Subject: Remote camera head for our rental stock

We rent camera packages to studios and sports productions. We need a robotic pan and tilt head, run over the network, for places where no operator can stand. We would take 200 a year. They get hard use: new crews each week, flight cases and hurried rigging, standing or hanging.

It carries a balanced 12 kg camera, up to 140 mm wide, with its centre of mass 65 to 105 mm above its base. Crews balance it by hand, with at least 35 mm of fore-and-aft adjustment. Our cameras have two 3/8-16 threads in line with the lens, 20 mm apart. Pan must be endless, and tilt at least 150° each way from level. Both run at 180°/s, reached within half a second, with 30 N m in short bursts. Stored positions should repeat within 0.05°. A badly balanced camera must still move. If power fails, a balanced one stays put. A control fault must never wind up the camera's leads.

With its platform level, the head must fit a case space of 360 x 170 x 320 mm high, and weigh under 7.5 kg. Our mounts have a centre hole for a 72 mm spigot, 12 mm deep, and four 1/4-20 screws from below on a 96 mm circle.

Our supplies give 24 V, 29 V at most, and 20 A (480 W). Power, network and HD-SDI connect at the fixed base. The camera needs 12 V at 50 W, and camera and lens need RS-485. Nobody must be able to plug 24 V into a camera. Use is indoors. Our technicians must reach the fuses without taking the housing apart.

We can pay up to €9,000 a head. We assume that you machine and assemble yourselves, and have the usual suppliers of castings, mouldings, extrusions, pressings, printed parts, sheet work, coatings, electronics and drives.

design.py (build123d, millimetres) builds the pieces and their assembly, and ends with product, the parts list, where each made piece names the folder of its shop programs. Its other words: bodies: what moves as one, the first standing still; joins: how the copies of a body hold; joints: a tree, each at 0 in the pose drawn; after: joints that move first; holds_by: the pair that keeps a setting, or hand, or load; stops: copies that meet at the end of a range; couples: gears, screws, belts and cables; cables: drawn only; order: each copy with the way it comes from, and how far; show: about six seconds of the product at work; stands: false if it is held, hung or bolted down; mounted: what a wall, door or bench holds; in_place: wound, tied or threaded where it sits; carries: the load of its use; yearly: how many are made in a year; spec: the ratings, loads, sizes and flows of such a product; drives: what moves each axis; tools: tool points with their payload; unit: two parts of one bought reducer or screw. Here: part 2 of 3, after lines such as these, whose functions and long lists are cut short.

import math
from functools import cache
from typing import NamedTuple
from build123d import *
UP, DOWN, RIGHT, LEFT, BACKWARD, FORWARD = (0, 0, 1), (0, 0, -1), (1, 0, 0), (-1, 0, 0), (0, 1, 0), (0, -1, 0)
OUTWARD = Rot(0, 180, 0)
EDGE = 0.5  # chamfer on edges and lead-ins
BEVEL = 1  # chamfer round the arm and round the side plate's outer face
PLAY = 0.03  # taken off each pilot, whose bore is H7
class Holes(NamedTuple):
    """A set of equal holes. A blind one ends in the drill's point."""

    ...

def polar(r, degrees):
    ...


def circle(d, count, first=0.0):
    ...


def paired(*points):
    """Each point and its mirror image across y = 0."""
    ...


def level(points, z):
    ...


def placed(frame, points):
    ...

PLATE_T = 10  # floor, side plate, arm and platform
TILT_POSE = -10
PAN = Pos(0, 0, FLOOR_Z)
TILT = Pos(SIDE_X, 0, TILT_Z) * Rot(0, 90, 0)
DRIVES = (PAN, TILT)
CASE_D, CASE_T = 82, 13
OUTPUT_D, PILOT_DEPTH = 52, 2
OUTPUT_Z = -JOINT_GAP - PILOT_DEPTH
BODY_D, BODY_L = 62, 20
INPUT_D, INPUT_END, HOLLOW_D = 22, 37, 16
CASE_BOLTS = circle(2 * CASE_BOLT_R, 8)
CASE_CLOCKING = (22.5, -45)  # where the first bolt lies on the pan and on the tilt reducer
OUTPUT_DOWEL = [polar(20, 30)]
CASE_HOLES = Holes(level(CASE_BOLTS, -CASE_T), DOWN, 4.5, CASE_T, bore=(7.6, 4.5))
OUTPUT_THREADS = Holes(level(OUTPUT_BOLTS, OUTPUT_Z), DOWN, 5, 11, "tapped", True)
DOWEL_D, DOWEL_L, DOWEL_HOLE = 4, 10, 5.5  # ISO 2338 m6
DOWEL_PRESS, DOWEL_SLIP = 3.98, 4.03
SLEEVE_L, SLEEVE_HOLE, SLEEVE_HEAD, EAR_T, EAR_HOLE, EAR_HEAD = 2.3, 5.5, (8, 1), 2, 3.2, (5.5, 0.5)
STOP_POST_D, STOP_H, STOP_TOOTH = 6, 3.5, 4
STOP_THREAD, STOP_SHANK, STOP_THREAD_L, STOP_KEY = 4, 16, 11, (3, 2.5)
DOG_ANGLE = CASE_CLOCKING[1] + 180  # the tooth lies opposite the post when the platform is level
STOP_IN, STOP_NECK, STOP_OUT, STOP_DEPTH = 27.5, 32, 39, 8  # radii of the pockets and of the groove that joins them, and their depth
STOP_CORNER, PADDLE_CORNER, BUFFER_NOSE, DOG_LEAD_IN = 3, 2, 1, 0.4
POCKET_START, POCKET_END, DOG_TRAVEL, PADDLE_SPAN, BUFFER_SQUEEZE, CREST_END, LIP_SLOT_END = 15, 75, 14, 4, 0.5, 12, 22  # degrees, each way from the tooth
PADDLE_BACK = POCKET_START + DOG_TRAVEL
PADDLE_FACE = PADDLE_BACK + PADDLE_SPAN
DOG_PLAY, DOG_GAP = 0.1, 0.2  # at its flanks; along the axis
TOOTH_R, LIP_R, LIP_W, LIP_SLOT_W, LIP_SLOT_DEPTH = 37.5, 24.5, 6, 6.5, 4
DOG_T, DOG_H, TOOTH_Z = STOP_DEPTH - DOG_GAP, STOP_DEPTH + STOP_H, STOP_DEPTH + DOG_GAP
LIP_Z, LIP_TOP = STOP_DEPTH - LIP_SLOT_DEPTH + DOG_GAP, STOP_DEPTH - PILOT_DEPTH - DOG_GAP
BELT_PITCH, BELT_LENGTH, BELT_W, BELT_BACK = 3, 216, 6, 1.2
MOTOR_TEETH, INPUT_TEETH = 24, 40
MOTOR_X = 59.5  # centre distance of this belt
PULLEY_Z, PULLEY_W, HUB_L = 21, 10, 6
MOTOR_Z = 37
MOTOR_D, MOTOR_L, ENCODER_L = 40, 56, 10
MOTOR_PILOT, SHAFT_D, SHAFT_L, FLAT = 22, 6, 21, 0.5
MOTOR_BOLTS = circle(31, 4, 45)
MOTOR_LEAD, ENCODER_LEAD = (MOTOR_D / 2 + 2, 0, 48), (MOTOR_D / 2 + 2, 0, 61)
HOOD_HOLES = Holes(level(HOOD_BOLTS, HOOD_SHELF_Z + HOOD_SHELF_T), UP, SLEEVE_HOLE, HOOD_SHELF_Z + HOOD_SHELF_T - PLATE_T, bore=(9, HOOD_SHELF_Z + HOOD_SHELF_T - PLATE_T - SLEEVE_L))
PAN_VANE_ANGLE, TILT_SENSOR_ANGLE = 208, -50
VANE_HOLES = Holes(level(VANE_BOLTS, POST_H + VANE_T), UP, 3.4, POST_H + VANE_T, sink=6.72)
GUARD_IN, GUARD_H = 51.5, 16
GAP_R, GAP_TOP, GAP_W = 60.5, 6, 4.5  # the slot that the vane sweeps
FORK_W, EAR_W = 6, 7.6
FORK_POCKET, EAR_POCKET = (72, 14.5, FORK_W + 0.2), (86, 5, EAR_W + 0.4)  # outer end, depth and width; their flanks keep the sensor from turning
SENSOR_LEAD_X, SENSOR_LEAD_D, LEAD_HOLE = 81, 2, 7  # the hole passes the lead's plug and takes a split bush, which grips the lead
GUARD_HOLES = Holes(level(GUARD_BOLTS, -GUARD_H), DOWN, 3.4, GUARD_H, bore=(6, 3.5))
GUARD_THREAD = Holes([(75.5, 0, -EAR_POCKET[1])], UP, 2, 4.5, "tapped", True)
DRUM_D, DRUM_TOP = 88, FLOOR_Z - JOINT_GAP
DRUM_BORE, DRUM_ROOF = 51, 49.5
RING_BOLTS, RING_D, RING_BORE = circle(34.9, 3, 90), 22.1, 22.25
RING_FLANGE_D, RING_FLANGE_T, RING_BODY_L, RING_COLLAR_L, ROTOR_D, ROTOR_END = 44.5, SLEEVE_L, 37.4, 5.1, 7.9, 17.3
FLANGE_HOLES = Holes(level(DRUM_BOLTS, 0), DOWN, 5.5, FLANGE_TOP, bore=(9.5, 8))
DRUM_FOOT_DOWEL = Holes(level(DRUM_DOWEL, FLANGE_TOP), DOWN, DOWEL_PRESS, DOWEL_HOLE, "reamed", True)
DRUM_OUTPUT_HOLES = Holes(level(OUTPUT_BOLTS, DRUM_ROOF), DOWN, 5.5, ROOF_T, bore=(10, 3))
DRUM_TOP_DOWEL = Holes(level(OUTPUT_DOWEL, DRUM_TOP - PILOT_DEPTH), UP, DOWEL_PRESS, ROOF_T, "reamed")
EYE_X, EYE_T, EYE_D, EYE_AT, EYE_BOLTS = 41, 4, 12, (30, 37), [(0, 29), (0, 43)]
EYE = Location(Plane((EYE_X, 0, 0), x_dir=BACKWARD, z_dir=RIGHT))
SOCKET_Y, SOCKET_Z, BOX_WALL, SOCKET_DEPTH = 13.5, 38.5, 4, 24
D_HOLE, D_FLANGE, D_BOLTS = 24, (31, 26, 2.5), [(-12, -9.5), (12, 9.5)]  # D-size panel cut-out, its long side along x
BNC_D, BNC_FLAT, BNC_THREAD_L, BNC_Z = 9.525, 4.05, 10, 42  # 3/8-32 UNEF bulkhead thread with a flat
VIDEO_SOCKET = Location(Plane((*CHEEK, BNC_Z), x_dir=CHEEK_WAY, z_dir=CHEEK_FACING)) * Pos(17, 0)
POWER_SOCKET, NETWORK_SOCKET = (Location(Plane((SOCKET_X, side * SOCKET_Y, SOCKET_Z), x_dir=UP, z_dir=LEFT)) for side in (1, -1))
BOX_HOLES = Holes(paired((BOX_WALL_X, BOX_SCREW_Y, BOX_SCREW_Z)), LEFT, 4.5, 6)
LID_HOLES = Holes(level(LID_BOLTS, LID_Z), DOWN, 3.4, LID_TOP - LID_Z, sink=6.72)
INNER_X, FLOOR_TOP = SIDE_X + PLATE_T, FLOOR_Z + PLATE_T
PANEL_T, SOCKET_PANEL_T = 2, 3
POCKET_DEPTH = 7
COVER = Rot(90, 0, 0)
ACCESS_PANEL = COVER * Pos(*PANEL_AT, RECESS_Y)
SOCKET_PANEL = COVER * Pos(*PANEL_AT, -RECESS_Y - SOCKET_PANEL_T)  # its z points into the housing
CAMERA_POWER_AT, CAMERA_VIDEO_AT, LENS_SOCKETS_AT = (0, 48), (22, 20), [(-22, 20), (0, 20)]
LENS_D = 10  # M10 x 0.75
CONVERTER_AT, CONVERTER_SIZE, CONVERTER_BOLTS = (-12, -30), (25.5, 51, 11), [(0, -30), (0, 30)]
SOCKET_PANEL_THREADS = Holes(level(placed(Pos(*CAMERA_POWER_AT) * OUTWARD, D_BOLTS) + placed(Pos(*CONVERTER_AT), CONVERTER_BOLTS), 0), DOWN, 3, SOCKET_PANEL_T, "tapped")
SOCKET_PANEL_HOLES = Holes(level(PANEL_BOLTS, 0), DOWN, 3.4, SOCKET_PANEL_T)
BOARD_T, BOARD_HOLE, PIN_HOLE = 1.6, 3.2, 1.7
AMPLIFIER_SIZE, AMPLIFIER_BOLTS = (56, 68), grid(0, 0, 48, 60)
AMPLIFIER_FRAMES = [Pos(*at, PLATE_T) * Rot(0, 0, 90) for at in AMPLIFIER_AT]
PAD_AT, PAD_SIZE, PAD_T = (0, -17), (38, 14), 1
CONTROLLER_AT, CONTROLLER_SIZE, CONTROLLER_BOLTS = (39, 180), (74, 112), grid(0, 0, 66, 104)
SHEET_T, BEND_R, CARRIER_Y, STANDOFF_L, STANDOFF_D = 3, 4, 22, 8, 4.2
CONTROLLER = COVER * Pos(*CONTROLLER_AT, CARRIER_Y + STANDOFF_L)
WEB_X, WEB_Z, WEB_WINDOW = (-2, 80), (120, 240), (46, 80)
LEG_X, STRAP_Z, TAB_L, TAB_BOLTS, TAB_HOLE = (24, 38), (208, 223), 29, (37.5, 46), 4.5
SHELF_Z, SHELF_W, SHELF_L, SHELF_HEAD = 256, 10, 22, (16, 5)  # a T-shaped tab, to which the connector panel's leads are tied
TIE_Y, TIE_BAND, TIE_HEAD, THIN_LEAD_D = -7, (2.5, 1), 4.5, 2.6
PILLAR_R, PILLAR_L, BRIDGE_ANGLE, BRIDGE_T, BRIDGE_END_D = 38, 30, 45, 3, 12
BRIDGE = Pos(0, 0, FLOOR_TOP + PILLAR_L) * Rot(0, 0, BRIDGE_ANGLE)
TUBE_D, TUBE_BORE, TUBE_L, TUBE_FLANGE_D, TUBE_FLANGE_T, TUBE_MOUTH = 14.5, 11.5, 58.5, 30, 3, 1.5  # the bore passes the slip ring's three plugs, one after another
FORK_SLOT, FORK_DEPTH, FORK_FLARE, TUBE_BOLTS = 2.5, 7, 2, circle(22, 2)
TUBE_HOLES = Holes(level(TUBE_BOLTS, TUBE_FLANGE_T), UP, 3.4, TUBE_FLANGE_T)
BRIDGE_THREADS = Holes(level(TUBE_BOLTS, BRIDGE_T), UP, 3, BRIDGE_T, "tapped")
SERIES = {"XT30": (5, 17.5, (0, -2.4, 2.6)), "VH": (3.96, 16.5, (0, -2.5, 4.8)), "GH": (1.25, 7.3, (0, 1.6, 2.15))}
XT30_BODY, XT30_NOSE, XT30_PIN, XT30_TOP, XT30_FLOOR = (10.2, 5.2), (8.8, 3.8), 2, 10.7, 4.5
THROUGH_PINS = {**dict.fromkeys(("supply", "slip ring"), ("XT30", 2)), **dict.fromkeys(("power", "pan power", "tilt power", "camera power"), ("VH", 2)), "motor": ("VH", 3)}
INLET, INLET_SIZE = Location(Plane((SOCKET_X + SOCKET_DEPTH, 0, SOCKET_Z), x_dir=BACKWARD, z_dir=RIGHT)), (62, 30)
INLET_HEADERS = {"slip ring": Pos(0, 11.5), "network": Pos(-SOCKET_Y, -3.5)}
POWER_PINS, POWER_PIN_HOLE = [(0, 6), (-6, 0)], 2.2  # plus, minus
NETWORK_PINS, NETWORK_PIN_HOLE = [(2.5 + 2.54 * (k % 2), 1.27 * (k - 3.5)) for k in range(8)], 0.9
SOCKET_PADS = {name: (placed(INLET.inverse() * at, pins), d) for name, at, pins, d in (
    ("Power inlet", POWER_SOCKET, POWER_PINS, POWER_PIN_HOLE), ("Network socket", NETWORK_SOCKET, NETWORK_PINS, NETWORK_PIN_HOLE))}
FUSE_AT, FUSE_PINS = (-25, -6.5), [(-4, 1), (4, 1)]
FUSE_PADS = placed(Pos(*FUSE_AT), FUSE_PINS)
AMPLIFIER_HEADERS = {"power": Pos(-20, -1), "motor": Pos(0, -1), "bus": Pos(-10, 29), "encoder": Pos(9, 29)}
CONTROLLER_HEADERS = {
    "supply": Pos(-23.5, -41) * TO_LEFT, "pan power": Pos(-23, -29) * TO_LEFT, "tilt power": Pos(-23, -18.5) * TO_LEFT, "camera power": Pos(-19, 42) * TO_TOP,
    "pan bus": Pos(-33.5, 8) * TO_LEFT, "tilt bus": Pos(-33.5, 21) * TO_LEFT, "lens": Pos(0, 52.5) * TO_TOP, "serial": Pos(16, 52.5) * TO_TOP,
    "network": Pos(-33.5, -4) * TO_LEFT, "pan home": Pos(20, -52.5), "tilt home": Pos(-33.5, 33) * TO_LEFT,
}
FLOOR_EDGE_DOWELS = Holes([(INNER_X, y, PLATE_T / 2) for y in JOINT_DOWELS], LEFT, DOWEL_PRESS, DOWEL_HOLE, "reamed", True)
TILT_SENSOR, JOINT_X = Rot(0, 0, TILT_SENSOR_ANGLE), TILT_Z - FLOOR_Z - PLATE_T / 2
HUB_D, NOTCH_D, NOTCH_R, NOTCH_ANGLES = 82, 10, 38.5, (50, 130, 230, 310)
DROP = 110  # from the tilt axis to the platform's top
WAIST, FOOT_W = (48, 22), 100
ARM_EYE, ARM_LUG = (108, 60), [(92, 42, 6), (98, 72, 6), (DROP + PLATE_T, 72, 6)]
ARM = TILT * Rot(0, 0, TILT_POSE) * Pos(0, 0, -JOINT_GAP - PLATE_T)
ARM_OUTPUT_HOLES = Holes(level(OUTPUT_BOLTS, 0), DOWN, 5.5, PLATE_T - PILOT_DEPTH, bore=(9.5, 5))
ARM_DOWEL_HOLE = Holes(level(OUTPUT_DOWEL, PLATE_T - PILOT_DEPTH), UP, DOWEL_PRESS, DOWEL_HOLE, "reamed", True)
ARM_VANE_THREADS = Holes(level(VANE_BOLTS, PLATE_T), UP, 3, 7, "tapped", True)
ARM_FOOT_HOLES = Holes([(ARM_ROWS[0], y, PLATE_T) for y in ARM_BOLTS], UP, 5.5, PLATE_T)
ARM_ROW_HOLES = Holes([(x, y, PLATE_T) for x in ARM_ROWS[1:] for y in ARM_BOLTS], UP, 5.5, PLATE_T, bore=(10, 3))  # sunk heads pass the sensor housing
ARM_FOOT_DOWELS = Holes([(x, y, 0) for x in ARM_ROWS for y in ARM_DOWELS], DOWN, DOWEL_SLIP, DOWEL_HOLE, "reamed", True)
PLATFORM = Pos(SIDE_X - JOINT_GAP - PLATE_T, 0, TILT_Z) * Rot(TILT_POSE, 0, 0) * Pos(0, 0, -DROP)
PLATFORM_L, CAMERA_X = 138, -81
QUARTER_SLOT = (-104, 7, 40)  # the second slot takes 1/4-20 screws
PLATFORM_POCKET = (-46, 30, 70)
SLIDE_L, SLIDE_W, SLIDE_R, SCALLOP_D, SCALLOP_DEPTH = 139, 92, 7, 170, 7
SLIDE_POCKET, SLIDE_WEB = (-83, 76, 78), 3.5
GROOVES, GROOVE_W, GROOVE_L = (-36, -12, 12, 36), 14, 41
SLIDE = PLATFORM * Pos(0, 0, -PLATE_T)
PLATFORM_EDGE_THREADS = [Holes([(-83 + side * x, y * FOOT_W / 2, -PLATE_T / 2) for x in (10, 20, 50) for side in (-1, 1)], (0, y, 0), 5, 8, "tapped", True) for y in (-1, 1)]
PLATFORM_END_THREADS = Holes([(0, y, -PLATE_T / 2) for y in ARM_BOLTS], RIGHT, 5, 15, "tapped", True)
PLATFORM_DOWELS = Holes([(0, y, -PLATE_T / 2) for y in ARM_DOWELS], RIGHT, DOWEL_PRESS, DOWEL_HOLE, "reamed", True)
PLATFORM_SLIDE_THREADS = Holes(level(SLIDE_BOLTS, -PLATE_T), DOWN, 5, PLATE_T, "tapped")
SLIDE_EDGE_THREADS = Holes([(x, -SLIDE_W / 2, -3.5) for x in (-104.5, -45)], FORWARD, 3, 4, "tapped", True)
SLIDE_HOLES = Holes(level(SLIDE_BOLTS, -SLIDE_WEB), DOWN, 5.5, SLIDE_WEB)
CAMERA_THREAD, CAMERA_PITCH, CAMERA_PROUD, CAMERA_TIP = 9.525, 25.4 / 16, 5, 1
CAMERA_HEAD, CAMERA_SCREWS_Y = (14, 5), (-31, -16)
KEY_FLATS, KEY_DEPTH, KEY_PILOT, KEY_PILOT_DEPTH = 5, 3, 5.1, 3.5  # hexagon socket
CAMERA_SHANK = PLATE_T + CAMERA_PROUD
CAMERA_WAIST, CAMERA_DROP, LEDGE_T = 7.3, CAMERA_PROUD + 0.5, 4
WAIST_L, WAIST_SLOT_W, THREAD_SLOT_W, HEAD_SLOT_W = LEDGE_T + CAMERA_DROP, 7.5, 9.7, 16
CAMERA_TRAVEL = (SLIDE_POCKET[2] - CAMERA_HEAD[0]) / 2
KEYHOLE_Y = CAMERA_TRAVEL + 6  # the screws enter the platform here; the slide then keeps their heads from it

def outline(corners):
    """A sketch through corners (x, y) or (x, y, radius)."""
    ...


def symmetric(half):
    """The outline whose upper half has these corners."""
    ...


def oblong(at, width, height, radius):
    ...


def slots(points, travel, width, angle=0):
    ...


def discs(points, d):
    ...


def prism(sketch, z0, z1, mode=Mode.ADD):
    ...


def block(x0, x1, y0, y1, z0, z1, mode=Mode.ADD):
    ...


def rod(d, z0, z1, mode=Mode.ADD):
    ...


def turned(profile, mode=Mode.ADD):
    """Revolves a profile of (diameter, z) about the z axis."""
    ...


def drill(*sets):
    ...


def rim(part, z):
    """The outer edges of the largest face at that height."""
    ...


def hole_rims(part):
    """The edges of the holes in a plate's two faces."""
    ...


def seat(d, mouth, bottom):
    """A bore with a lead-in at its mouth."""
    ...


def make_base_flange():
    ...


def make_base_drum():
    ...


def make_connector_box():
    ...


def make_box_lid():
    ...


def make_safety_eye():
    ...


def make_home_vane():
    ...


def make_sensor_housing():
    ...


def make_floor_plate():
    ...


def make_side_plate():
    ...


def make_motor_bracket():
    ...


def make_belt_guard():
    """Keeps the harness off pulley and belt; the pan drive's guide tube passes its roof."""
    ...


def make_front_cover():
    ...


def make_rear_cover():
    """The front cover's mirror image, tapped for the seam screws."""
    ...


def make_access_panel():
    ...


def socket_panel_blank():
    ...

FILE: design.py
def make_connector_panel():
    """Carries the camera's power, video, lens and serial sockets."""
    with BuildPart() as panel:
        prism(socket_panel_blank(), 0, SOCKET_PANEL_T)
        drill(SOCKET_PANEL_HOLES, SOCKET_PANEL_THREADS)
    return panel.part


# ================================================================ Inside the housing

def carrier_web():
    """The flat part of the carrier, as far as its three bends."""
    bend, (x0, x1), (z0, z1) = BEND_R + SHEET_T, WEB_X, WEB_Z
    left, right = CONTROLLER_AT[0] - SHELF_W / 2, CONTROLLER_AT[0] + SHELF_W / 2
    with BuildSketch() as sketch:
        add(outline([(LEG_X[0], FLOOR_TOP + bend), (LEG_X[1], FLOOR_TOP + bend), (LEG_X[1], z0, 3), (x1, z0, 3), (x1, z1, 3),
                     (right, z1, 3), (right, SHELF_Z - bend), (left, SHELF_Z - bend), (left, z1, 3), (x0, z1, 3), (x0, STRAP_Z[1], 6),
                     (INNER_X + bend, STRAP_Z[1]), (INNER_X + bend, STRAP_Z[0]), (x0, STRAP_Z[0], 6), (x0, z0, 3), (LEG_X[0], z0, 3)]))
        add(oblong(CONTROLLER_AT, *WEB_WINDOW, 6), mode=Mode.SUBTRACT)
        add(discs(placed(Pos(*CONTROLLER_AT), CONTROLLER_BOLTS), STANDOFF_D), mode=Mode.SUBTRACT)
    return sketch.sketch


def folded(width, length):
    """A bend and its tab, which lies on x = 0 and rises along z."""
    bend = BEND_R + SHEET_T
    with BuildPart() as tab:
        with BuildSketch(Plane.XZ):
            with Locations((bend, bend)):
                Circle(bend)
                Circle(BEND_R, mode=Mode.SUBTRACT)
            Rectangle(bend, bend, align=Align.MIN, mode=Mode.INTERSECT)
            with Locations((0, bend)):
                Rectangle(SHEET_T, length - bend, align=Align.MIN)
        extrude(amount=width / 2, both=True)
    return tab.part


def carrier_tab(width):
    with BuildPart() as tab:
        add(folded(width, TAB_L))
        drill(Holes([(SHEET_T, 0, y - CARRIER_Y) for y in TAB_BOLTS], RIGHT, TAB_HOLE, SHEET_T))
    return tab.part


def shelf_head(start):
    """The cross bar that keeps the tie on the shelf."""
    return oblong((start + SHELF_HEAD[1] / 2, 0), *SHELF_HEAD[::-1], 1.5)


def carrier_shelf():
    with BuildPart() as shelf:
        add(folded(SHELF_W, SHELF_L))
        extrude(Plane((0, 0, 0), x_dir=UP, z_dir=RIGHT) * shelf_head(SHELF_L), SHEET_T)
    return shelf.part


def make_board_carrier():
    strap, foot, shelf = carrier_tab(STRAP_Z[1] - STRAP_Z[0]), carrier_tab(LEG_X[1] - LEG_X[0]), carrier_shelf()
    with BuildPart() as carrier:
        prism(carrier_web(), 0, SHEET_T)
        add(Pos(INNER_X, sum(STRAP_Z) / 2) * strap)
        add(Pos(sum(LEG_X) / 2, FLOOR_TOP) * Rot(0, 0, 90) * foot)
        add(Location(Plane((CONTROLLER_AT[0], SHELF_Z, SHEET_T), x_dir=FORWARD, z_dir=DOWN)) * shelf)
    return carrier.part


def bridge_blank():
    with BuildSketch() as sketch:
        SlotCenterToCenter(2 * PILLAR_R, BRIDGE_END_D)
        Circle(TUBE_FLANGE_D / 2)
        fillet([v for v in sketch.vertices() if abs(abs(v.Y) - BRIDGE_END_D / 2) < 0.01 and abs(v.X) < TUBE_FLANGE_D], 10)
        Circle(TUBE_D / 2 + 0.15, mode=Mode.SUBTRACT)
        add(discs(circle(2 * PILLAR_R, 2), 4.5), mode=Mode.SUBTRACT)
    return sketch.sketch


def make_tube_bridge():
    with BuildPart() as bridge:
        prism(bridge_blank(), 0, BRIDGE_T)
        drill(BRIDGE_THREADS)
    return bridge.part


def make_guide_tube():
    """Keeps the leads off the fast hollow shaft; its flared fork finds the slip ring's pin and turns it."""
    with BuildPart() as tube:
        rod(TUBE_D, -TUBE_L, 0)
        rod(TUBE_FLANGE_D, 0, TUBE_FLANGE_T)
        chamfer(rim(tube, -TUBE_L), EDGE)
        rod(TUBE_BORE, -TUBE_L, TUBE_FLANGE_T, Mode.SUBTRACT)
        chamfer(tube.faces().sort_by(Axis.Z)[-1].inner_wires()[0].edges(), TUBE_MOUTH)
        fork = symmetric([(0, FORK_SLOT / 2 + FORK_FLARE), (FORK_FLARE, FORK_SLOT / 2), (FORK_DEPTH, FORK_SLOT / 2)])
        extrude(Plane((0, 0, -TUBE_L), x_dir=UP, z_dir=RIGHT) * fork, TUBE_D, both=True, mode=Mode.SUBTRACT)
        drill(TUBE_HOLES)
    return tube.part


def board_outline(size):
    return oblong((0, 0), *size, 2)


def bare_board(size, headers, *holes):
    """Holes: their places and diameter, besides those of the headers' pins."""
    pins = [pin for lead, kind in THROUGH_PINS.items() if lead in headers for pin in placed(headers[lead], contacts(*kind))]
    with BuildPart() as board:
        prism(board_outline(size), 0, BOARD_T)
        for places, d in (*holes, (pins, PIN_HOLE)):
            prism(discs(places, d), 0, BOARD_T, Mode.SUBTRACT)
    return board.part


def make_controller():
    return bare_board(CONTROLLER_SIZE, CONTROLLER_HEADERS, (CONTROLLER_BOLTS, BOARD_HOLE))


def make_servo_amplifier():
    return bare_board(AMPLIFIER_SIZE, AMPLIFIER_HEADERS, (AMPLIFIER_BOLTS, BOARD_HOLE))


def make_inlet_board():
    return bare_board(INLET_SIZE, INLET_HEADERS, *SOCKET_PADS.values(), (FUSE_PADS, PIN_HOLE))


# ================================================================ Arm and platform

def arm_outline():
    with BuildSketch() as sketch:
        Circle(HUB_D / 2)
        add(outline([(0, WAIST[1]), (*WAIST, 6), *ARM_LUG, (DROP + PLATE_T, -FOOT_W / 2, 2), (DROP, -FOOT_W / 2, 2), (WAIST[0], -WAIST[1], 6), (0, -WAIST[1])]))
        fillet([v for v in sketch.vertices() if abs(math.hypot(v.X, v.Y) - HUB_D / 2) < 0.01 and v.X > 0 and abs(v.Y) > 1], 6)
        add(discs([polar(NOTCH_R, a) for a in NOTCH_ANGLES], NOTCH_D), mode=Mode.SUBTRACT)  # a key reaches the reducer's screws here
        fillet([v for v in sketch.vertices() if any((Vector(v) - Vector(polar(NOTCH_R, a))).length < NOTCH_D / 2 + 0.01 for a in NOTCH_ANGLES) and math.hypot(v.X, v.Y) > NOTCH_R + 2], 2)
        add(discs([ARM_EYE], EYE_D), mode=Mode.SUBTRACT)
    return sketch.sketch


def sector(inner, outer, start, end):
    """The part of a ring between two angles."""
    with BuildSketch() as sketch:
        Polygon((0, 0), *(polar(2 * outer, angle) for angle in (start, (start + end) / 2, end)), align=None)
        Circle(outer, mode=Mode.INTERSECT)
        Circle(inner, mode=Mode.SUBTRACT)
    return sketch.sketch


def both_ways(sketch, *corners):
    """A sketch's vertices nearest to these (radius, angle), and to their mirror images."""
    return [sketch.vertices().sort_by_distance((*at, 0))[0] for at in paired(*(polar(*corner) for corner in corners))]


def stop_pocket():
    with BuildSketch() as sketch:
        add(sector(STOP_IN, STOP_OUT, -POCKET_END, POCKET_END))
        add(sector(STOP_NECK, HUB_D / 2, -POCKET_START, POCKET_START), mode=Mode.SUBTRACT)
        fillet(both_ways(sketch, (STOP_IN, POCKET_END), (STOP_OUT, POCKET_END), (STOP_NECK, POCKET_START)), STOP_CORNER)
        fillet(both_ways(sketch, (STOP_OUT, POCKET_START)), PADDLE_CORNER)
    return Rot(0, 0, DOG_ANGLE) * sketch.sketch


def lip_slot():
    with BuildSketch() as sketch:
        SlotArc(Edge.make_circle(STOP_IN, start_angle=DOG_ANGLE - LIP_SLOT_END, end_angle=DOG_ANGLE + LIP_SLOT_END), LIP_SLOT_W)
    return sketch.sketch


def make_tilt_arm():
    with BuildPart() as arm:
        prism(arm_outline(), 0, PLATE_T)
        chamfer([*rim(arm, 0), *rim(arm, PLATE_T), *hole_rims(arm)], BEVEL)
        seat(OUTPUT_D, PLATE_T, PLATE_T - PILOT_DEPTH)
        prism(stop_pocket(), PLATE_T - STOP_DEPTH, PLATE_T, Mode.SUBTRACT)
        prism(lip_slot(), PLATE_T - LIP_SLOT_DEPTH, PLATE_T, Mode.SUBTRACT)
        drill(ARM_OUTPUT_HOLES, ARM_DOWEL_HOLE, ARM_VANE_THREADS, ARM_FOOT_HOLES, ARM_ROW_HOLES, ARM_FOOT_DOWELS)
    return arm.part


def dog_outline():
    inner, neck, tip = STOP_IN + DOG_PLAY, STOP_NECK - DOG_PLAY, STOP_OUT - DOG_PLAY
    with BuildSketch() as sketch:
        add(sector(inner, tip, -PADDLE_FACE, PADDLE_FACE))
        add(sector(neck, STOP_OUT, -PADDLE_BACK, PADDLE_BACK), mode=Mode.SUBTRACT)
        fillet(both_ways(sketch, (neck, PADDLE_BACK)), STOP_CORNER)
        fillet(both_ways(sketch, (tip, PADDLE_BACK)), PADDLE_CORNER)
        fillet(both_ways(sketch, (inner, PADDLE_FACE), (tip, PADDLE_FACE)), EDGE)
    return sketch.sketch


def dog_with_lip():
    with BuildSketch() as sketch:
        add(dog_outline())
        add(symmetric([(LIP_R, LIP_W / 2), polar(STOP_IN + EDGE, CREST_END), polar(STOP_NECK - EDGE, CREST_END)]))
        fillet(both_ways(sketch, (STOP_IN, CREST_END)), STOP_CORNER)
    return sketch.sketch


def crest_outline():
    """The tooth's root, which passes inside the post."""
    return sector(STOP_IN + DOG_PLAY, STOP_NECK - DOG_PLAY, -CREST_END, CREST_END)


def tooth_outline():
    with BuildSketch() as sketch:
        add(crest_outline())
        with Locations((STOP_IN + EDGE, 0)):
            Rectangle(TOOTH_R - STOP_IN - EDGE, STOP_TOOTH, align=(Align.MIN, Align.CENTER))
        fillet(both_ways(sketch, (STOP_NECK, CREST_END / 3)), STOP_CORNER)
    return sketch.sketch


def make_stop_dog():
    """Slides round the tilt axis. Its lip runs under the reducer's output flange, which keeps it in the hub."""
    with BuildPart() as dog:
        prism(dog_outline(), 0, DOG_T)
        chamfer(rim(dog, 0), DOG_LEAD_IN)
        prism(dog_with_lip(), LIP_Z, LIP_TOP)
        prism(crest_outline(), DOG_T, TOOTH_Z)
        prism(tooth_outline(), TOOTH_Z, DOG_H)
    return dog.part


def buffer_outline():
    with BuildSketch() as sketch:
        add(sector(STOP_IN, STOP_OUT, PADDLE_FACE - BUFFER_SQUEEZE, POCKET_END))
        fillet(sketch.vertices().sort_by(Axis.X)[:2], STOP_CORNER)
        fillet(sketch.vertices().sort_by(Axis.X)[-2:], BUFFER_NOSE)
    return sketch.sketch


def make_stop_buffer():
    """Rubber of 90 Shore A, glued at its far end only. It bulges into the gap over its pocket, ahead of the post."""
    with BuildPart() as buffer:
        prism(buffer_outline(), 0, STOP_DEPTH)
    return buffer.part


def make_stop_post():
    """Clamps the reducer like the screw that it replaces; its collar bears sideways in the counterbore."""
    (bore, sunk), (flats, depth) = CASE_HOLES.bore, STOP_KEY
    with BuildPart() as post:
        rod(STOP_THREAD, -STOP_SHANK, 0)
        rod(bore - 0.1, 0, sunk)
        rod(STOP_POST_D, sunk, sunk + STOP_H)
        chamfer(rim(post, -STOP_SHANK), EDGE)
        drill(Holes([(0, 0, sunk + STOP_H)], UP, flats + 0.1, depth + EDGE, blind=True))
        hex_socket(flats, sunk + STOP_H, depth)
    return post.part


def platform_outline():
    return symmetric([(0, FOOT_W / 2), (-PLATFORM_L, FOOT_W / 2, 1)])


def camera_slot(width):
    """Lets the camera slide fore and aft until it balances."""
    return slots([(CAMERA_X, (KEYHOLE_Y - CAMERA_TRAVEL) / 2)], KEYHOLE_Y + CAMERA_TRAVEL, width, 90)


def keyhole():
    return discs([(CAMERA_X, KEYHOLE_Y)], THREAD_SLOT_W)


def platform_pocket():
    return oblong((PLATFORM_POCKET[0], 0), *PLATFORM_POCKET[1:], 6)


def quarter_slot():
    x, width, travel = QUARTER_SLOT
    return slots([(x, 0)], travel, width, 90)


def make_platform():
    with BuildPart() as platform:
        prism(platform_outline(), -PLATE_T, 0)
        chamfer(rim(platform, 0) + rim(platform, -PLATE_T), EDGE)
        prism(camera_slot(THREAD_SLOT_W), LEDGE_T - PLATE_T, 0, Mode.SUBTRACT)
        for opening in (camera_slot(WAIST_SLOT_W), keyhole(), quarter_slot()):
            prism(opening, -PLATE_T, 0, Mode.SUBTRACT)
        prism(platform_pocket(), -PLATE_T, POCKET_DEPTH - PLATE_T, Mode.SUBTRACT)
        drill(*PLATFORM_EDGE_THREADS, PLATFORM_END_THREADS, PLATFORM_DOWELS, PLATFORM_SLIDE_THREADS)
    return platform.part


def slide_outline():
    with BuildSketch() as sketch:
        add(symmetric([(-EDGE, SLIDE_W / 2), (-SLIDE_L, SLIDE_W / 2, SLIDE_R)]))
        add(discs([(SCALLOP_DEPTH - SLIDE_L - SCALLOP_D / 2, 0)], SCALLOP_D), mode=Mode.SUBTRACT)
    return sketch.sketch


def slide_pocket():
    return oblong((SLIDE_POCKET[0], 0), *SLIDE_POCKET[1:], 6)


def slide_grooves():
    return slots([((GROOVE_W / 2 - GROOVE_L) / 2, y) for y in GROOVES], GROOVE_L - GROOVE_W / 2, GROOVE_W)


def head_slot():
    """The camera screws' heads rise through it and bear on the platform."""
    return oblong((CAMERA_X, 0), HEAD_SLOT_W, SLIDE_POCKET[2], 6)


def make_platform_slide():
    with BuildPart() as slide:
        prism(slide_outline(), -PLATE_T, 0)
        chamfer(rim(slide, -PLATE_T), EDGE)
        prism(slide_pocket(), -PLATE_T, -SLIDE_WEB, Mode.SUBTRACT)
        prism(slide_grooves(), -PLATE_T, -SLIDE_WEB, Mode.SUBTRACT)
        for opening in (head_slot(), quarter_slot()):
            prism(opening, -SLIDE_WEB, 0, Mode.SUBTRACT)
        drill(SLIDE_HOLES, SLIDE_EDGE_THREADS)
    return slide.part


def make_camera_screw():
    head_d, head_h = CAMERA_HEAD
    with BuildPart() as screw:
        rod(head_d, -head_h, 0)
        rod(CAMERA_WAIST, 0, WAIST_L)
        rod(CAMERA_THREAD, WAIST_L, CAMERA_SHANK)
        chamfer(rim(screw, -head_h), EDGE)
        chamfer(rim(screw, CAMERA_SHANK), CAMERA_TIP)
        drill(Holes([(0, 0, -head_h)], DOWN, KEY_PILOT, KEY_PILOT_DEPTH, blind=True))
        hex_socket(KEY_FLATS, KEY_DEPTH - head_h, KEY_DEPTH)
    return screw.part


# ================================================================ Bought units

def make_reducer_case():
    """Flange, outer ring of the crossed roller bearing, circular spline and input cover."""
    body, race = BODY_D - PLAY, OUTPUT_D + 0.07
    with BuildPart() as case:
        turned([(race, -CASE_T), (CASE_D - 1, -CASE_T), (CASE_D, EDGE - CASE_T), (CASE_D, 0), (body, 0), (body, BODY_L - EDGE), (body - 1, BODY_L), (26.1, BODY_L), (26.1, 16),
                (46, 16), (46, 14), (43.1, 14), (43.1, 6), (48, 6), (48, -2), (race, -2), (race, -4), (race + 7, -7.5), (race, -11)])
        drill(CASE_HOLES)
    return case.part


def make_reducer_output():
    """Output flange, inner ring with its rollers, and flexspline cup."""
    d = OUTPUT_D - PLAY
    with BuildPart() as output:
        turned([(HOLLOW_D, OUTPUT_Z), (d - 1, OUTPUT_Z), (d, OUTPUT_Z + EDGE), (d, -11), (d + 7, -7.5), (d, -4), (d, -3), (30, -3), (30, -1), (43, -1), (43, 14), (41.8, 14), (41.8, 0),
                (INPUT_D + 0.1, 0), (INPUT_D + 0.1, -8), (HOLLOW_D, -8)])
        drill(OUTPUT_THREADS, Holes(level(OUTPUT_DOWEL, OUTPUT_Z), DOWN, DOWEL_SLIP, DOWEL_HOLE, "reamed", True))
    return output.part


def make_wave_generator():
    """Hollow input shaft with its cam and thin ball bearing."""
    d = INPUT_D - PLAY
    with BuildPart() as shaft:
        turned([(HOLLOW_D, -7.9), (d, -7.9), (d, 7), (41.7, 7), (41.7, 13), (26, 13), (26, PULLEY_Z), (d, PULLEY_Z), (d, INPUT_END - EDGE), (d - 1, INPUT_END), (HOLLOW_D, INPUT_END)])
        block(-INPUT_D, FLAT - INPUT_D / 2, -INPUT_D, INPUT_D, INPUT_END - HUB_L, INPUT_END, Mode.SUBTRACT)
    return shaft.part


def lead_outlet(at, d):
    with Locations(Location(Plane(at, z_dir=RIGHT))):
        rod(d, -3, 0)


MOTOR_THREADS = Holes(level(MOTOR_BOLTS, 0), DOWN, 3, 6, "tapped", True)


def make_motor_stator():
    with BuildPart() as motor:
        rod(MOTOR_D, 0, MOTOR_L)
        rod(MOTOR_PILOT - PLAY, -1.5, 0)
        chamfer(rim(motor, -1.5) + rim(motor, 0) + rim(motor, MOTOR_L), EDGE)
        lead_outlet(MOTOR_LEAD, 6)
        rod(SHAFT_D + 0.05, -1.5, MOTOR_L, Mode.SUBTRACT)
        rod(22.6, 8.9, MOTOR_L - 6.9, Mode.SUBTRACT)
        drill(MOTOR_THREADS)
    return motor.part


def make_motor_rotor():
    with BuildPart() as rotor:
        rod(SHAFT_D - PLAY, -SHAFT_L, MOTOR_L + 5)
        chamfer(rim(rotor, -SHAFT_L), EDGE)
        rod(22, 9, MOTOR_L - 7)
        rod(26, MOTOR_L + 3, MOTOR_L + 4)  # code disc
        block(SHAFT_D / 2 - FLAT, SHAFT_D, -SHAFT_D, SHAFT_D, -SHAFT_L, -6, Mode.SUBTRACT)
    return rotor.part


def make_motor_encoder():
    with BuildPart() as encoder:
        rod(MOTOR_D, MOTOR_L, MOTOR_L + ENCODER_L)
        chamfer(rim(encoder, MOTOR_L + ENCODER_L), 1)
        lead_outlet(ENCODER_LEAD, 5)
        rod(30, MOTOR_L, MOTOR_L + ENCODER_L - 3, Mode.SUBTRACT)
    return encoder.part


def pulley_d(teeth):
    return teeth * BELT_PITCH / math.pi - 0.76


def pulley(teeth, bore, hub_d):
    """Flanged HTD pulley with its hub on top and a set screw toward -x."""
    d = pulley_d(teeth)
    with BuildPart() as wheel:
        with BuildSketch():
            Circle(d / 2)
            with PolarLocations(d / 2 - 0.3, teeth):
                Circle(0.95, mode=Mode.SUBTRACT)
        extrude(amount=PULLEY_W)
        rod(d + 3.5, 0, 1)
        rod(d + 3.5, PULLEY_W - 1, PULLEY_W)
        rod(hub_d, PULLEY_W, PULLEY_W + HUB_L)
        seat(bore, 0, PULLEY_W + HUB_L)
        drill(Holes([(-hub_d / 2, 0, PULLEY_W + HUB_L / 2)], LEFT, 3, (hub_d - bore) / 2 + 1))
    return wheel.part


def make_input_pulley():
    return pulley(INPUT_TEETH, INPUT_D, 33)


def make_motor_pulley():
    return pulley(MOTOR_TEETH, SHAFT_D, 17)


def make_belt():
    """The belt's back, without its teeth."""
    big, small = pulley_d(INPUT_TEETH) / 2, pulley_d(MOTOR_TEETH) / 2
    angle = math.degrees(math.acos((big - small) / MOTOR_X))
    with BuildPart() as belt:
        for more, mode in ((BELT_BACK, Mode.ADD), (0, Mode.SUBTRACT)):
            a, b = polar(big + more, angle), polar(small + more, angle)
            with BuildSketch():
                with BuildLine():
                    ThreePointArc(a, (-big - more, 0), (a[0], -a[1]))
                    Line((a[0], -a[1]), (MOTOR_X + b[0], -b[1]))
                    ThreePointArc((MOTOR_X + b[0], -b[1]), (MOTOR_X + small + more, 0), (MOTOR_X + b[0], b[1]))
                    Line((MOTOR_X + b[0], b[1]), a)
                make_face()
            extrude(amount=BELT_W, dir=UP, mode=mode)
    return belt.part

def make_home_sensor():
    ear, back = -EAR_POCKET[1], FORK_POCKET[0] - 4
    with BuildPart() as fork:
        block(GUARD_IN + 1, back, -FORK_W / 2, FORK_W / 2, 0.2 - FORK_POCKET[1], ear + EAR_T)
        block(back, SENSOR_LEAD_X + 2, -EAR_W / 2, EAR_W / 2, ear, ear + EAR_T)
        block(GUARD_IN, GAP_R + 0.5, -FORK_W, FORK_W, -GAP_TOP - GAP_W, -GAP_TOP, Mode.SUBTRACT)
        drill(Holes(GUARD_THREAD.mouths, DOWN, EAR_HOLE, EAR_T))
    return fork.part


def make_lead_bush():
    with BuildPart() as bush:
        rod(LEAD_HOLE + 0.2, -PLATE_T, 0)
        rod(LEAD_HOLE + 3, 0, 1.5)
        for z in (-3, -6, -9):  # barbs
            turned([(0, z), (LEAD_HOLE + 0.2, z), (LEAD_HOLE + 0.8, z + 1.5), (0, z + 1.5)])
        seat(SENSOR_LEAD_D, 1.5, -PLATE_T)
    return bush.part


RING_HOLES = Holes(level(RING_BOLTS, -RING_FLANGE_T), DOWN, SLEEVE_HOLE, RING_FLANGE_T)


def make_slip_ring_stator():
    with BuildPart() as stator:
        rod(RING_D, -RING_BODY_L, RING_COLLAR_L)
        rod(RING_FLANGE_D, -RING_FLANGE_T, 0)
        rod(ROTOR_D + 0.1, 4 - RING_BODY_L, RING_COLLAR_L, Mode.SUBTRACT)
        drill(RING_HOLES)
    return stator.part


def make_slip_ring_rotor():
    with BuildPart() as rotor:
        rod(ROTOR_D, 4.1 - RING_BODY_L, ROTOR_END)
        with Locations((0, 0, ROTOR_END - 4)):
            Cylinder(FORK_SLOT / 2 - 0.05, TUBE_D - 0.5, rotation=(0, 90, 0))  # drive pin
    return rotor.part


D_HOLES = Holes(level(D_BOLTS, D_FLANGE[2]), UP, 3.4, D_FLANGE[2], sink=6.72)
D_THREADS = Holes(level(D_BOLTS, 0), UP, 3, D_FLANGE[2] + EDGE, "tapped")
XLR_DEPTH, BNC_DEPTH, LENS_DEPTH, TAG_L, SOCKET_RING = 16, 15, 14, 4, 3
BNC_NUT = (12.7, 2.4)  # across flats, height
XLR_PINS = {pin: polar(4, a) for pin, a in ((1, 10), (2, 295), (3, 245), (4, 170))}  # female XLR-4 from the front: 0 V on pin 1, +12 V on pin 4


def board_socket(pins, hole):
    """A D-size shell that lies behind its panel and stands on a board."""
    prism(oblong((0, 0), *D_FLANGE[:2], 3.5), -D_THREADS.depth, 0)
    rod(D_HOLE - 0.4, 2 - SOCKET_DEPTH, SOCKET_RING)
    rod(15, -SOCKET_DEPTH, 0)
    prism(discs(pins, hole - 0.3), -SOCKET_DEPTH - BOARD_T - 1.5, -SOCKET_DEPTH)
    drill(D_THREADS)


def make_power_inlet():
    """A keyed twist-lock socket, so that the 24 V lead fits no camera's 12 V XLR; an angled plug keeps out of a long camera's sweep."""
    with BuildPart() as socket:
        board_socket(POWER_PINS, POWER_PIN_HOLE)
        seat(20, SOCKET_RING, -14)
        rod(11, -14, 1)
        block(0, 7, -1.5, 1.5, -14, 1)  # key
    return socket.part


def make_network_socket():
    with BuildPart() as socket:
        board_socket(NETWORK_PINS, NETWORK_PIN_HOLE)
        seat(20, SOCKET_RING, -4)
        block(-3, 4, -5.9, 5.9, -18, 0, Mode.SUBTRACT)
        block(-5.5, -3, -2, 2, -18, 0, Mode.SUBTRACT)
    return socket.part


def fuse_blades(length, mode=Mode.ADD):
    for x, _ in FUSE_PINS:
        block(x - 1.4, x + 1.4, 0, length, 2.6, 3.4, mode)


def make_fuse_holder():
    """Its mouth lies at y = 0 and faces the lid."""
    with BuildPart() as holder:
        block(-6, 6, 0, 10, 0, 6)
        fuse_blades(8, Mode.SUBTRACT)
        prism(discs(FUSE_PINS, 1.5), -BOARD_T - 1.5, 0)
    return holder.part


def make_fuse():
    with BuildPart() as fuse:
        block(-5.4, 5.4, -8.4, 0, 1.1, 4.9)
        fuse_blades(7.5)
    return fuse.part


def make_camera_outlet():
    with BuildPart() as socket:
        prism(oblong((0, 0), *D_FLANGE[:2], 3.5), 0, D_FLANGE[2])
        rod(D_HOLE - 0.4, -XLR_DEPTH, 0)
        drill(D_HOLES)
        seat(19.5, D_FLANGE[2], -12)
        rod(15.5, -12, 1)
        prism(discs(XLR_PINS.values(), 1.7), -9, 1, Mode.SUBTRACT)
        prism(discs(XLR_PINS.values(), 1.6), -XLR_DEPTH - TAG_L, -XLR_DEPTH)
    return socket.part


def make_video_socket():
    with BuildPart() as socket:
        with BuildSketch():
            RegularPolygon(6.35, 6, major_radius=False, rotation=30)
        extrude(amount=2.5)
        rod(9.6, 2.5, 14)
        rod(BNC_D, -BNC_THREAD_L, 0)
        block(-BNC_D, BNC_D, BNC_FLAT, BNC_D, -BNC_THREAD_L, 0, Mode.SUBTRACT)
        rod(4, -BNC_DEPTH, -BNC_THREAD_L)  # the lead's push-on plug
        with Locations((0, 0, 10)):
            Cylinder(1, 11.5, rotation=(90, 0, 0))  # bayonet studs
        rod(8.3, 5, 14, Mode.SUBTRACT)
        rod(2, 5, 11)
    return socket.part


def make_lens_socket():
    with BuildPart() as socket:
        rod(15, 0, 2)
        rod(11, 2, 7)
        rod(LENS_D, -9, 0)
        rod(7, -LENS_DEPTH, -9)
        seat(8.5, 7, 1)
    return socket.part


CONVERTER_HOLES = Holes(level(CONVERTER_BOLTS, 3), UP, 3.4, 3)


def make_converter():
    width, length, height = CONVERTER_SIZE
    with BuildPart() as module:
        prism(oblong((0, 0), width, length, 2), 0, height)
        prism(slots([(0, 0)], 2 * CONVERTER_BOLTS[1][1], 8, 90), 0, 3)
        drill(CONVERTER_HOLES)
    return module.part


def make_thermal_pad():
    with BuildPart() as pad:
        prism(oblong((0, 0), *PAD_SIZE, 2), -PAD_T, 0.2)
    return pad.part


def make_cable_tie():
    """Drawn tight round the carrier's shelf, whose top is z = 0, and the leads on it."""
    (width, thick), height = TIE_BAND, SHEET_T + THIN_LEAD_D
    with BuildPart() as tie:
        with BuildSketch(Plane.XZ):
            with Locations((0, height / 2 - SHEET_T)):
                RectangleRounded(SHELF_W + 2 * thick, height + 2 * thick, thick)
                Rectangle(SHELF_W, height, mode=Mode.SUBTRACT)
        extrude(amount=width / 2, both=True)
        block(-TIE_HEAD / 2, TIE_HEAD / 2, -TIE_HEAD / 2, TIE_HEAD / 2, -SHEET_T - TIE_HEAD, -SHEET_T)
    return tie.part


def contacts(series, ways):
    return [((k - (ways - 1) / 2) * SERIES[series][0], 0) for k in range(ways)]


def plug_seat(series, side_entry):
    return Pos(*SERIES[series][2]) * Rot(90, 0, 0) if side_entry else Location()


def xt30_outline(width, height):
    """Two bevelled corners key the minus pole."""
    return symmetric([(width / 2, height / 2), (height / 3 - width / 2, height / 2), (-width / 2, height / 4)])


def make_supply_header():
    pins, (_, reach, rise) = contacts("XT30", 2), SERIES["XT30"][2]
    with BuildPart() as shell:
        prism(xt30_outline(*XT30_BODY), 0, XT30_TOP)
        prism(xt30_outline(*(size + 0.2 for size in XT30_NOSE)), XT30_FLOOR, XT30_TOP, Mode.SUBTRACT)
        prism(discs(pins, XT30_PIN + PLAY), XT30_FLOOR, XT30_TOP - 1)  # split, springy pins
        prism(discs(pins, 1.6), reach - 1, 0)
    with BuildPart() as header:
        add(plug_seat("XT30", True) * shell.part)
        prism(discs(pins, 1.5), -BOARD_T - 1.5, rise)
    return header.part


def make_supply_plug():
    with BuildPart() as plug:
        prism(xt30_outline(*XT30_NOSE), XT30_FLOOR + 0.2, XT30_TOP)
        prism(xt30_outline(*XT30_BODY), XT30_TOP, SERIES["XT30"][1])
        prism(discs(contacts("XT30", 2), XT30_PIN), XT30_FLOOR, XT30_TOP, Mode.SUBTRACT)
    return plug.part


def make_header(series, ways, side_entry=False):
    """A keyed, latching JST header on the board's top face."""
    half = ways * SERIES[series][0] / 2
    with BuildPart() as header:
        with Locations(plug_seat(series, side_entry)):
            if series == "VH":
                block(-half, half, -4.8, 3.7, 0, 3.2)
                block(-2.5, 2.5, 2.4, 3.7, 3.2, 9.4)
                block(-2.5, 2.5, 3.7, 4.2, 8, 9.4)
                with Locations(*contacts(series, ways)):
                    rod(1.2, 3.2, 10.9)
            else:
                block(-half - 1.6, half + 1.6, -2.15, 2.1, 0, 4.05)
                block(-half - 0.7, half + 0.7, -1.5, 1.4, 1.2, 4.05, Mode.SUBTRACT)
                block(-1.5, 1.5, 2.1, 2.5, 3.3, 4.05)
        if series == "VH":
            prism(discs(contacts(series, ways), 1.2), -BOARD_T - 1.5, 0)
            if side_entry:
                block(-half, half, SERIES[series][2][1], 1, 0, 5.4)
    return header.part


def make_plug(series, ways):
    half, top = ways * SERIES[series][0] / 2, SERIES[series][1]
    with BuildPart() as plug:
        if series == "VH":
            block(-half, half, -4.6, 2.3, 3.2, top)
            prism(discs(contacts(series, ways), 1.2), 3.2, 11.5, Mode.SUBTRACT)
            block(-2, 2, 2.3, 5.1, top - 1.5, top)
            block(-2, 2, 4.3, 5.1, 6.8, top)
            block(-2, 2, 3.8, 5.1, 6.8, 7.95)
        else:
            block(-half - 0.65, half + 0.65, -1.45, 1.35, 1.2, top)
            block(-1.2, 1.2, 1.35, 3, top - 0.6, top)
            block(-1.2, 1.2, 2.6, 3, 2.5, top)
            block(-1.2, 1.2, 2.15, 3, 2.5, 3.25)
    return plug.part


# ================================================================ Standard parts

def hex_socket(flats, top, depth):
    with BuildSketch() as key:
        RegularPolygon(flats / 2, 6, major_radius=False)
    prism(key.sketch, top - depth, top, Mode.SUBTRACT)


def shank(d, length):
    return [(d, 0.12 * d - length), (0.77 * d, -length), (0, -length)]


@cache
def make_cap_screw(d, length):
    head, key = {2: (3.8, 1.5), 3: (5.5, 2.5), 4: (7, 3), 5: (8.5, 4)}[d]
    with BuildPart() as screw:
        turned([(0, d), (0.9 * head, d), (head, 0.9 * d), (head, 0), (d, 0), *shank(d, length)])
        hex_socket(key, d, 0.55 * d)
    return screw.part


@cache
def make_button_screw(d, length):
    head, key, height = 1.9 * d, {3: 2, 4: 2.5, 5: 3}[d], 0.55 * d
    with BuildPart() as screw:
        with BuildSketch(Plane.XZ):
            with BuildLine():
                Polyline((head / 2, 0.15 * height), (head / 2, 0), (d / 2, 0), *((a / 2, z) for a, z in shank(d, length)), (0, height), (0.2 * head, height))
                RadiusArc((0.2 * head, height), (head / 2, 0.15 * height), 0.6 * head)
            make_face()
        revolve(axis=Axis.Z)
        hex_socket(key, height, 0.6 * height)
    return screw.part


@cache
def make_countersunk_screw(d, length):
    head = 2.24 * d
    with BuildPart() as screw:
        turned([(0, 0), (head, 0), (d, (d - head) / 2), *shank(d, length)])
        hex_socket({3: 2, 4: 2.5, 5: 3}[d], 0, 0.4 * d)
    return screw.part


def make_set_screw(d, length):
    with BuildPart() as screw:
        turned([(0, 0), (d, 0), *shank(d, length)])
        hex_socket(d / 2, 0, 2.3)
    return screw.part


def make_dowel():
    with BuildPart() as dowel:
        rod(DOWEL_D, 0, DOWEL_L)
        chamfer(dowel.edges().filter_by(GeomType.CIRCLE), 0.4)
    return dowel.part


def make_ring(bore, outside, height):
    with BuildPart() as ring:
        rod(outside, 0, height)
        rod(bore, 0, height, Mode.SUBTRACT)
    return ring.part


def make_sleeve(screw, hole, length, head):
    """Its head stands on z = 0."""
    with BuildPart() as sleeve:
        rod(hole - 0.1, -length, 0)
        rod(head[0], 0, head[1])
        rod(screw + 0.2, -length, head[1], Mode.SUBTRACT)
    return sleeve.part


def make_hexagon(bore, flats, height):
    with BuildPart() as nut:
        with BuildSketch():
            RegularPolygon(flats / 2, 6, major_radius=False)
            Circle(bore / 2, mode=Mode.SUBTRACT)
        extrude(amount=height)
    return nut.part


def make_pillar():
    with BuildPart() as pillar:
        with BuildSketch():
            RegularPolygon(3.5, 6, major_radius=False)
        extrude(amount=PILLAR_L)
        rod(4, -8, 0)
        rod(4, PILLAR_L - 10, PILLAR_L, Mode.SUBTRACT)
    return pillar.part


# ================================================================ Places

MOTOR_CLOCKING = (90, 0)  # the pan motor's leads leave toward the rear, the tilt motor's downward
MOTORS = [drive * Pos(MOTOR_X, 0, MOTOR_Z) * Rot(0, 0, angle) for drive, angle in zip(DRIVES, MOTOR_CLOCKING)]
BRACKETS = [drive * Pos(MOTOR_X, 0, PLATE_T) for drive in DRIVES]
INPUT_PULLEYS = [drive * Pos(0, 0, PULLEY_Z) for drive in DRIVES]
MOTOR_PULLEYS = [drive * Pos(MOTOR_X, 0, PULLEY_Z + PULLEY_W) * Rot(0, 180, 0) for drive in DRIVES]
ROTORS = [drive * Pos(MOTOR_X, 0, MOTOR_Z) for drive in DRIVES]
GUARDS = [PAN, TILT * TILT_SENSOR]
CASES = [drive * Rot(0, 0, angle) for drive, angle in zip(DRIVES, CASE_CLOCKING)]
VANES = [Pos(0, 0, DRUM_TOP) * Rot(0, 0, PAN_VANE_ANGLE), ARM * Pos(0, 0, PLATE_T)]
DOG = ARM * Pos(0, 0, PLATE_T - STOP_DEPTH) * Rot(0, 0, DOG_ANGLE)
TIE = Pos(CONTROLLER_AT[0], TIE_Y, SHELF_Z)
AMPLIFIERS = [TILT * frame for frame in AMPLIFIER_FRAMES]
SLIP_RING = Pos(0, 0, DRUM_ROOF)
TUBE = BRIDGE * Pos(0, 0, BRIDGE_T)
CARRIER = COVER * Pos(0, 0, CARRIER_Y)
CAMERA_SCREWS = [SLIDE * Pos(CAMERA_X, y, -CAMERA_DROP) for y in CAMERA_SCREWS_Y]
CAMERA_OUTLET = SOCKET_PANEL * Pos(*CAMERA_POWER_AT) * OUTWARD
CAMERA_VIDEO = SOCKET_PANEL * Pos(*CAMERA_VIDEO_AT) * OUTWARD
LENS_SOCKETS = [SOCKET_PANEL * Pos(*at) * OUTWARD for at in LENS_SOCKETS_AT]
CONVERTER = SOCKET_PANEL * Pos(*CONVERTER_AT, SOCKET_PANEL_T)

ON_BOARD = Pos(0, 0, BOARD_T)
FUSE = INLET * ON_BOARD * Pos(*FUSE_AT)


def on_controller(*leads):
    return {f"controller {lead}": CONTROLLER * ON_BOARD * CONTROLLER_HEADERS[lead] for lead in leads}


def on_inlet(lead):
    return {f"inlet {lead}": INLET * ON_BOARD * INLET_HEADERS[lead]}


def on_amplifiers(lead):
    return {f"{axis} amplifier {lead}": at * ON_BOARD * AMPLIFIER_HEADERS[lead] for axis, at in zip(("pan", "tilt"), AMPLIFIERS)}


# Each kind of header: series, ways, side entry, and where its copies stand, by the lead that they take.
HEADERS = {
    "Supply side header": ("XT30", 2, True, on_controller("supply") | on_inlet("slip ring")),
    "Power header": ("VH", 2, False, on_amplifiers("power")),
    "Power side header": ("VH", 2, True, on_controller("pan power", "tilt power", "camera power")),
    "Motor header": ("VH", 3, False, on_amplifiers("motor")),
    "Bus header": ("GH", 6, False, on_amplifiers("bus")),
    "Bus side header": ("GH", 6, True, on_controller("pan bus", "tilt bus", "lens", "serial")),
    "Encoder header": ("GH", 8, False, on_amplifiers("encoder")),
    "Network header": ("GH", 4, True, on_controller("network") | on_inlet("network")),
    "Sensor header": ("GH", 3, True, on_controller("pan home", "tilt home")),
}
PLUG_KINDS = {"Supply plug": ("XT30", 2), "Power plug": ("VH", 2), "Motor plug": ("VH", 3), "Bus plug": ("GH", 6), "Signal plug": ("GH", 8), "Network plug": ("GH", 4), "Sensor plug": ("GH", 3)}
HEADER_OF = {lead: f"{name}-{k}" for name, (*_, places) in HEADERS.items() for k, lead in enumerate(places, 1)}
PLUGS = {name: {lead: at * plug_seat(series, side) for series, ways, side, places in HEADERS.values() if (series, ways) == kind for lead, at in places.items()} for name, kind in PLUG_KINDS.items()}
PLUG_OF = {lead: f"{name}-{k}" for name, places in PLUGS.items() for k, lead in enumerate(places, 1)}
PLUG_END = {lead: at * Pos(0, -1 if PLUG_KINDS[name][0] == "VH" else 0, SERIES[PLUG_KINDS[name][0]][1]) for name, places in PLUGS.items() for lead, at in places.items()}


def heads(frames, holes, lift=0.0):
    """Where the screws of a set of holes bear, on each copy of its piece."""
    return [frame * at for frame in frames for at in holes.seats(lift)]


def on_top(frames, points, z):
    return [frame * Pos(x, y, z) for frame in frames for x, y in points]


def many(places, shape):
    return [at * shape for at in places]


def headers(name):
    series, ways, side_entry, places = HEADERS[name]
    return many(places.values(), make_supply_header() if series == "XT30" else make_header(series, ways, side_entry))


def plugs(name):
    series, ways = PLUG_KINDS[name]
    return many(PLUGS[name].values(), make_supply_plug() if series == "XT30" else make_plug(series, ways))


if __name__ == "__main__":
    HERE = [Location()]
    dowel_places = heads(HERE, DRUM_FOOT_DOWEL, -DOWEL_HOLE) + heads(HERE, DRUM_TOP_DOWEL, -DOWEL_L / 2) + heads([PAN], FLOOR_EDGE_DOWELS, -DOWEL_HOLE)
    dowel_places += heads([ARM], ARM_DOWEL_HOLE, -DOWEL_HOLE) + heads([PLATFORM], PLATFORM_DOWELS, -DOWEL_HOLE)
    set_screw_places = [at * Location(Plane((FLAT - d / 2 - 6, 0, PULLEY_W + HUB_L / 2), z_dir=LEFT)) for pulleys, d in ((INPUT_PULLEYS, INPUT_D), (MOTOR_PULLEYS, SHAFT_D)) for at in pulleys]
    case_places = heads(CASES, CASE_HOLES)
    post_place = case_places.pop(len(CASE_BOLTS))
    ring_seats, hood_seats = heads([SLIP_RING], RING_HOLES), heads(DRIVES, HOOD_HOLES)
    on_sleeves = lambda seats: on_top(seats, [(0, 0)], SLEEVE_HEAD[1])
    assembly = Compound(children=[
        Location() * make_base_flange(),  # Base flange-1
        Location() * make_base_drum(),  # Base drum-1
        Location() * make_connector_box(),  # Connector box-1
        Location() * make_box_lid(),  # Box lid-1
        EYE * make_safety_eye(),  # Safety eye-1
        *many(VANES, make_home_vane()),  # Home vane
        *many(GUARDS, make_sensor_housing()),  # Sensor housing
        PAN * make_floor_plate(),  # Floor plate-1
        TILT * make_side_plate(),  # Side plate-1
        COVER * make_front_cover(),  # Front cover-1
        COVER * make_rear_cover(),  # Rear cover-1
        ACCESS_PANEL * make_access_panel(),  # Access panel-1
        SOCKET_PANEL * make_connector_panel(),  # Connector panel-1
        *many(BRACKETS, make_motor_bracket()),  # Motor bracket
        *many(DRIVES, make_belt_guard()),  # Belt guard
        CARRIER * make_board_carrier(),  # Board carrier-1
        BRIDGE * make_tube_bridge(),  # Tube bridge-1
        TUBE * make_guide_tube(),  # Guide tube-1
        CONTROLLER * make_controller(),  # Controller-1
        *many(AMPLIFIERS, make_servo_amplifier()),  # Servo amplifier
        INLET * make_inlet_board(),  # Inlet board-1
        ARM * make_tilt_arm(),  # Tilt arm-1
        post_place * make_stop_post(),  # Stop post-1
        DOG * make_stop_dog(),  # Stop dog-1
        *many([DOG, DOG * Pos(0, 0, STOP_DEPTH) * Rot(180, 0, 0)], make_stop_buffer()),  # Stop buffer
        PLATFORM * make_platform(),  # Platform-1
        SLIDE * make_platform_slide(),  # Platform slide-1
        *many(CAMERA_SCREWS, make_camera_screw()),  # Camera screw
        *many(CASES, make_reducer_case()),  # Reducer case
        *many([PAN, TILT * Rot(0, 0, TILT_POSE)], make_reducer_output()),  # Reducer output
        *many(DRIVES, make_wave_generator()),  # Wave generator
        *many(MOTORS, make_motor_stator()),  # Motor stator
        *many(ROTORS, make_motor_rotor()),  # Motor rotor
        *many(MOTORS, make_motor_encoder()),  # Motor encoder
        *many(INPUT_PULLEYS, make_input_pulley()),  # Input pulley
        *many(MOTOR_PULLEYS, make_motor_pulley()),  # Motor pulley
        *many(on_top(DRIVES, [(0, 0)], PULLEY_Z + (PULLEY_W - BELT_W) / 2), make_belt()),  # Belt
        *many(GUARDS, make_home_sensor()),  # Home sensor
        *many(on_top(GUARDS, [(SENSOR_LEAD_X, 0)], PLATE_T), make_lead_bush()),  # Lead bush
        SLIP_RING * make_slip_ring_stator(),  # Slip ring stator-1
        SLIP_RING * Rot(0, 0, BRIDGE_ANGLE) * make_slip_ring_rotor(),  # Slip ring rotor-1
        POWER_SOCKET * make_power_inlet(),  # Power inlet-1
        NETWORK_SOCKET * make_network_socket(),  # Network socket-1
        FUSE * make_fuse_holder(),  # Fuse holder-1
        FUSE * make_fuse(),  # Fuse-1
        *many([VIDEO_SOCKET, CAMERA_VIDEO], make_video_socket()),  # Video socket
        CAMERA_OUTLET * make_camera_outlet(),  # Camera outlet-1
        *many(LENS_SOCKETS, make_lens_socket()),  # Lens socket
        CONVERTER * make_converter(),  # Converter-1
        *many(on_top(AMPLIFIERS, [PAD_AT], 0), make_thermal_pad()),  # Thermal pad
        TIE * make_cable_tie(),  # Cable tie-1
        *headers("Supply side header"),  # Supply side header
        *headers("Power header"),  # Power header
        *headers("Power side header"),  # Power side header
        *headers("Motor header"),  # Motor header
        *headers("Bus header"),  # Bus header
        *headers("Bus side header"),  # Bus side header
        *headers("Encoder header"),  # Encoder header
        *headers("Network header"),  # Network header
        *headers("Sensor header"),  # Sensor header
        *plugs("Supply plug"),  # Supply plug
        *plugs("Power plug"),  # Power plug
        *plugs("Motor plug"),  # Motor plug
        *plugs("Bus plug"),  # Bus plug
        *plugs("Signal plug"),  # Signal plug
        *plugs("Network plug"),  # Network plug
        *plugs("Sensor plug"),  # Sensor plug
        *many(case_places, make_cap_screw(4, 16)),  # Reducer screw
        *many(heads(HERE, DRUM_OUTPUT_HOLES), make_button_screw(5, 12)),  # Drum screw
        *many(heads([ARM], ARM_OUTPUT_HOLES), make_cap_screw(5, 12)),  # Output screw
        *many(heads(HERE, FLANGE_HOLES), make_cap_screw(5, 20)),  # Flange screw
        *many(ring_seats + hood_seats, make_sleeve(3, SLEEVE_HOLE, SLEEVE_L, SLEEVE_HEAD)),  # Screw sleeve
        *many(on_sleeves(ring_seats), make_button_screw(3, 8)),  # Slip ring screw
        *many(on_sleeves(hood_seats), make_button_screw(3, 8)),  # Guard screw
        *many(heads(HERE, BOX_HOLES), make_cap_screw(4, 12)),  # Box screw
        *many(heads(HERE, LID_HOLES), make_countersunk_screw(3, 12)),  # Lid screw
        *many(heads(VANES, VANE_HOLES), make_countersunk_screw(3, 16)),  # Vane screw
        *many(heads(GUARDS, GUARD_HOLES), make_cap_screw(3, 20)),  # Housing screw
        *many(heads(GUARDS, GUARD_THREAD, EAR_T), make_sleeve(2, EAR_HOLE, EAR_T, EAR_HEAD)),  # Sensor sleeve
        *many(heads(GUARDS, GUARD_THREAD, EAR_T + EAR_HEAD[1]), make_cap_screw(2, 6)),  # Sensor screw
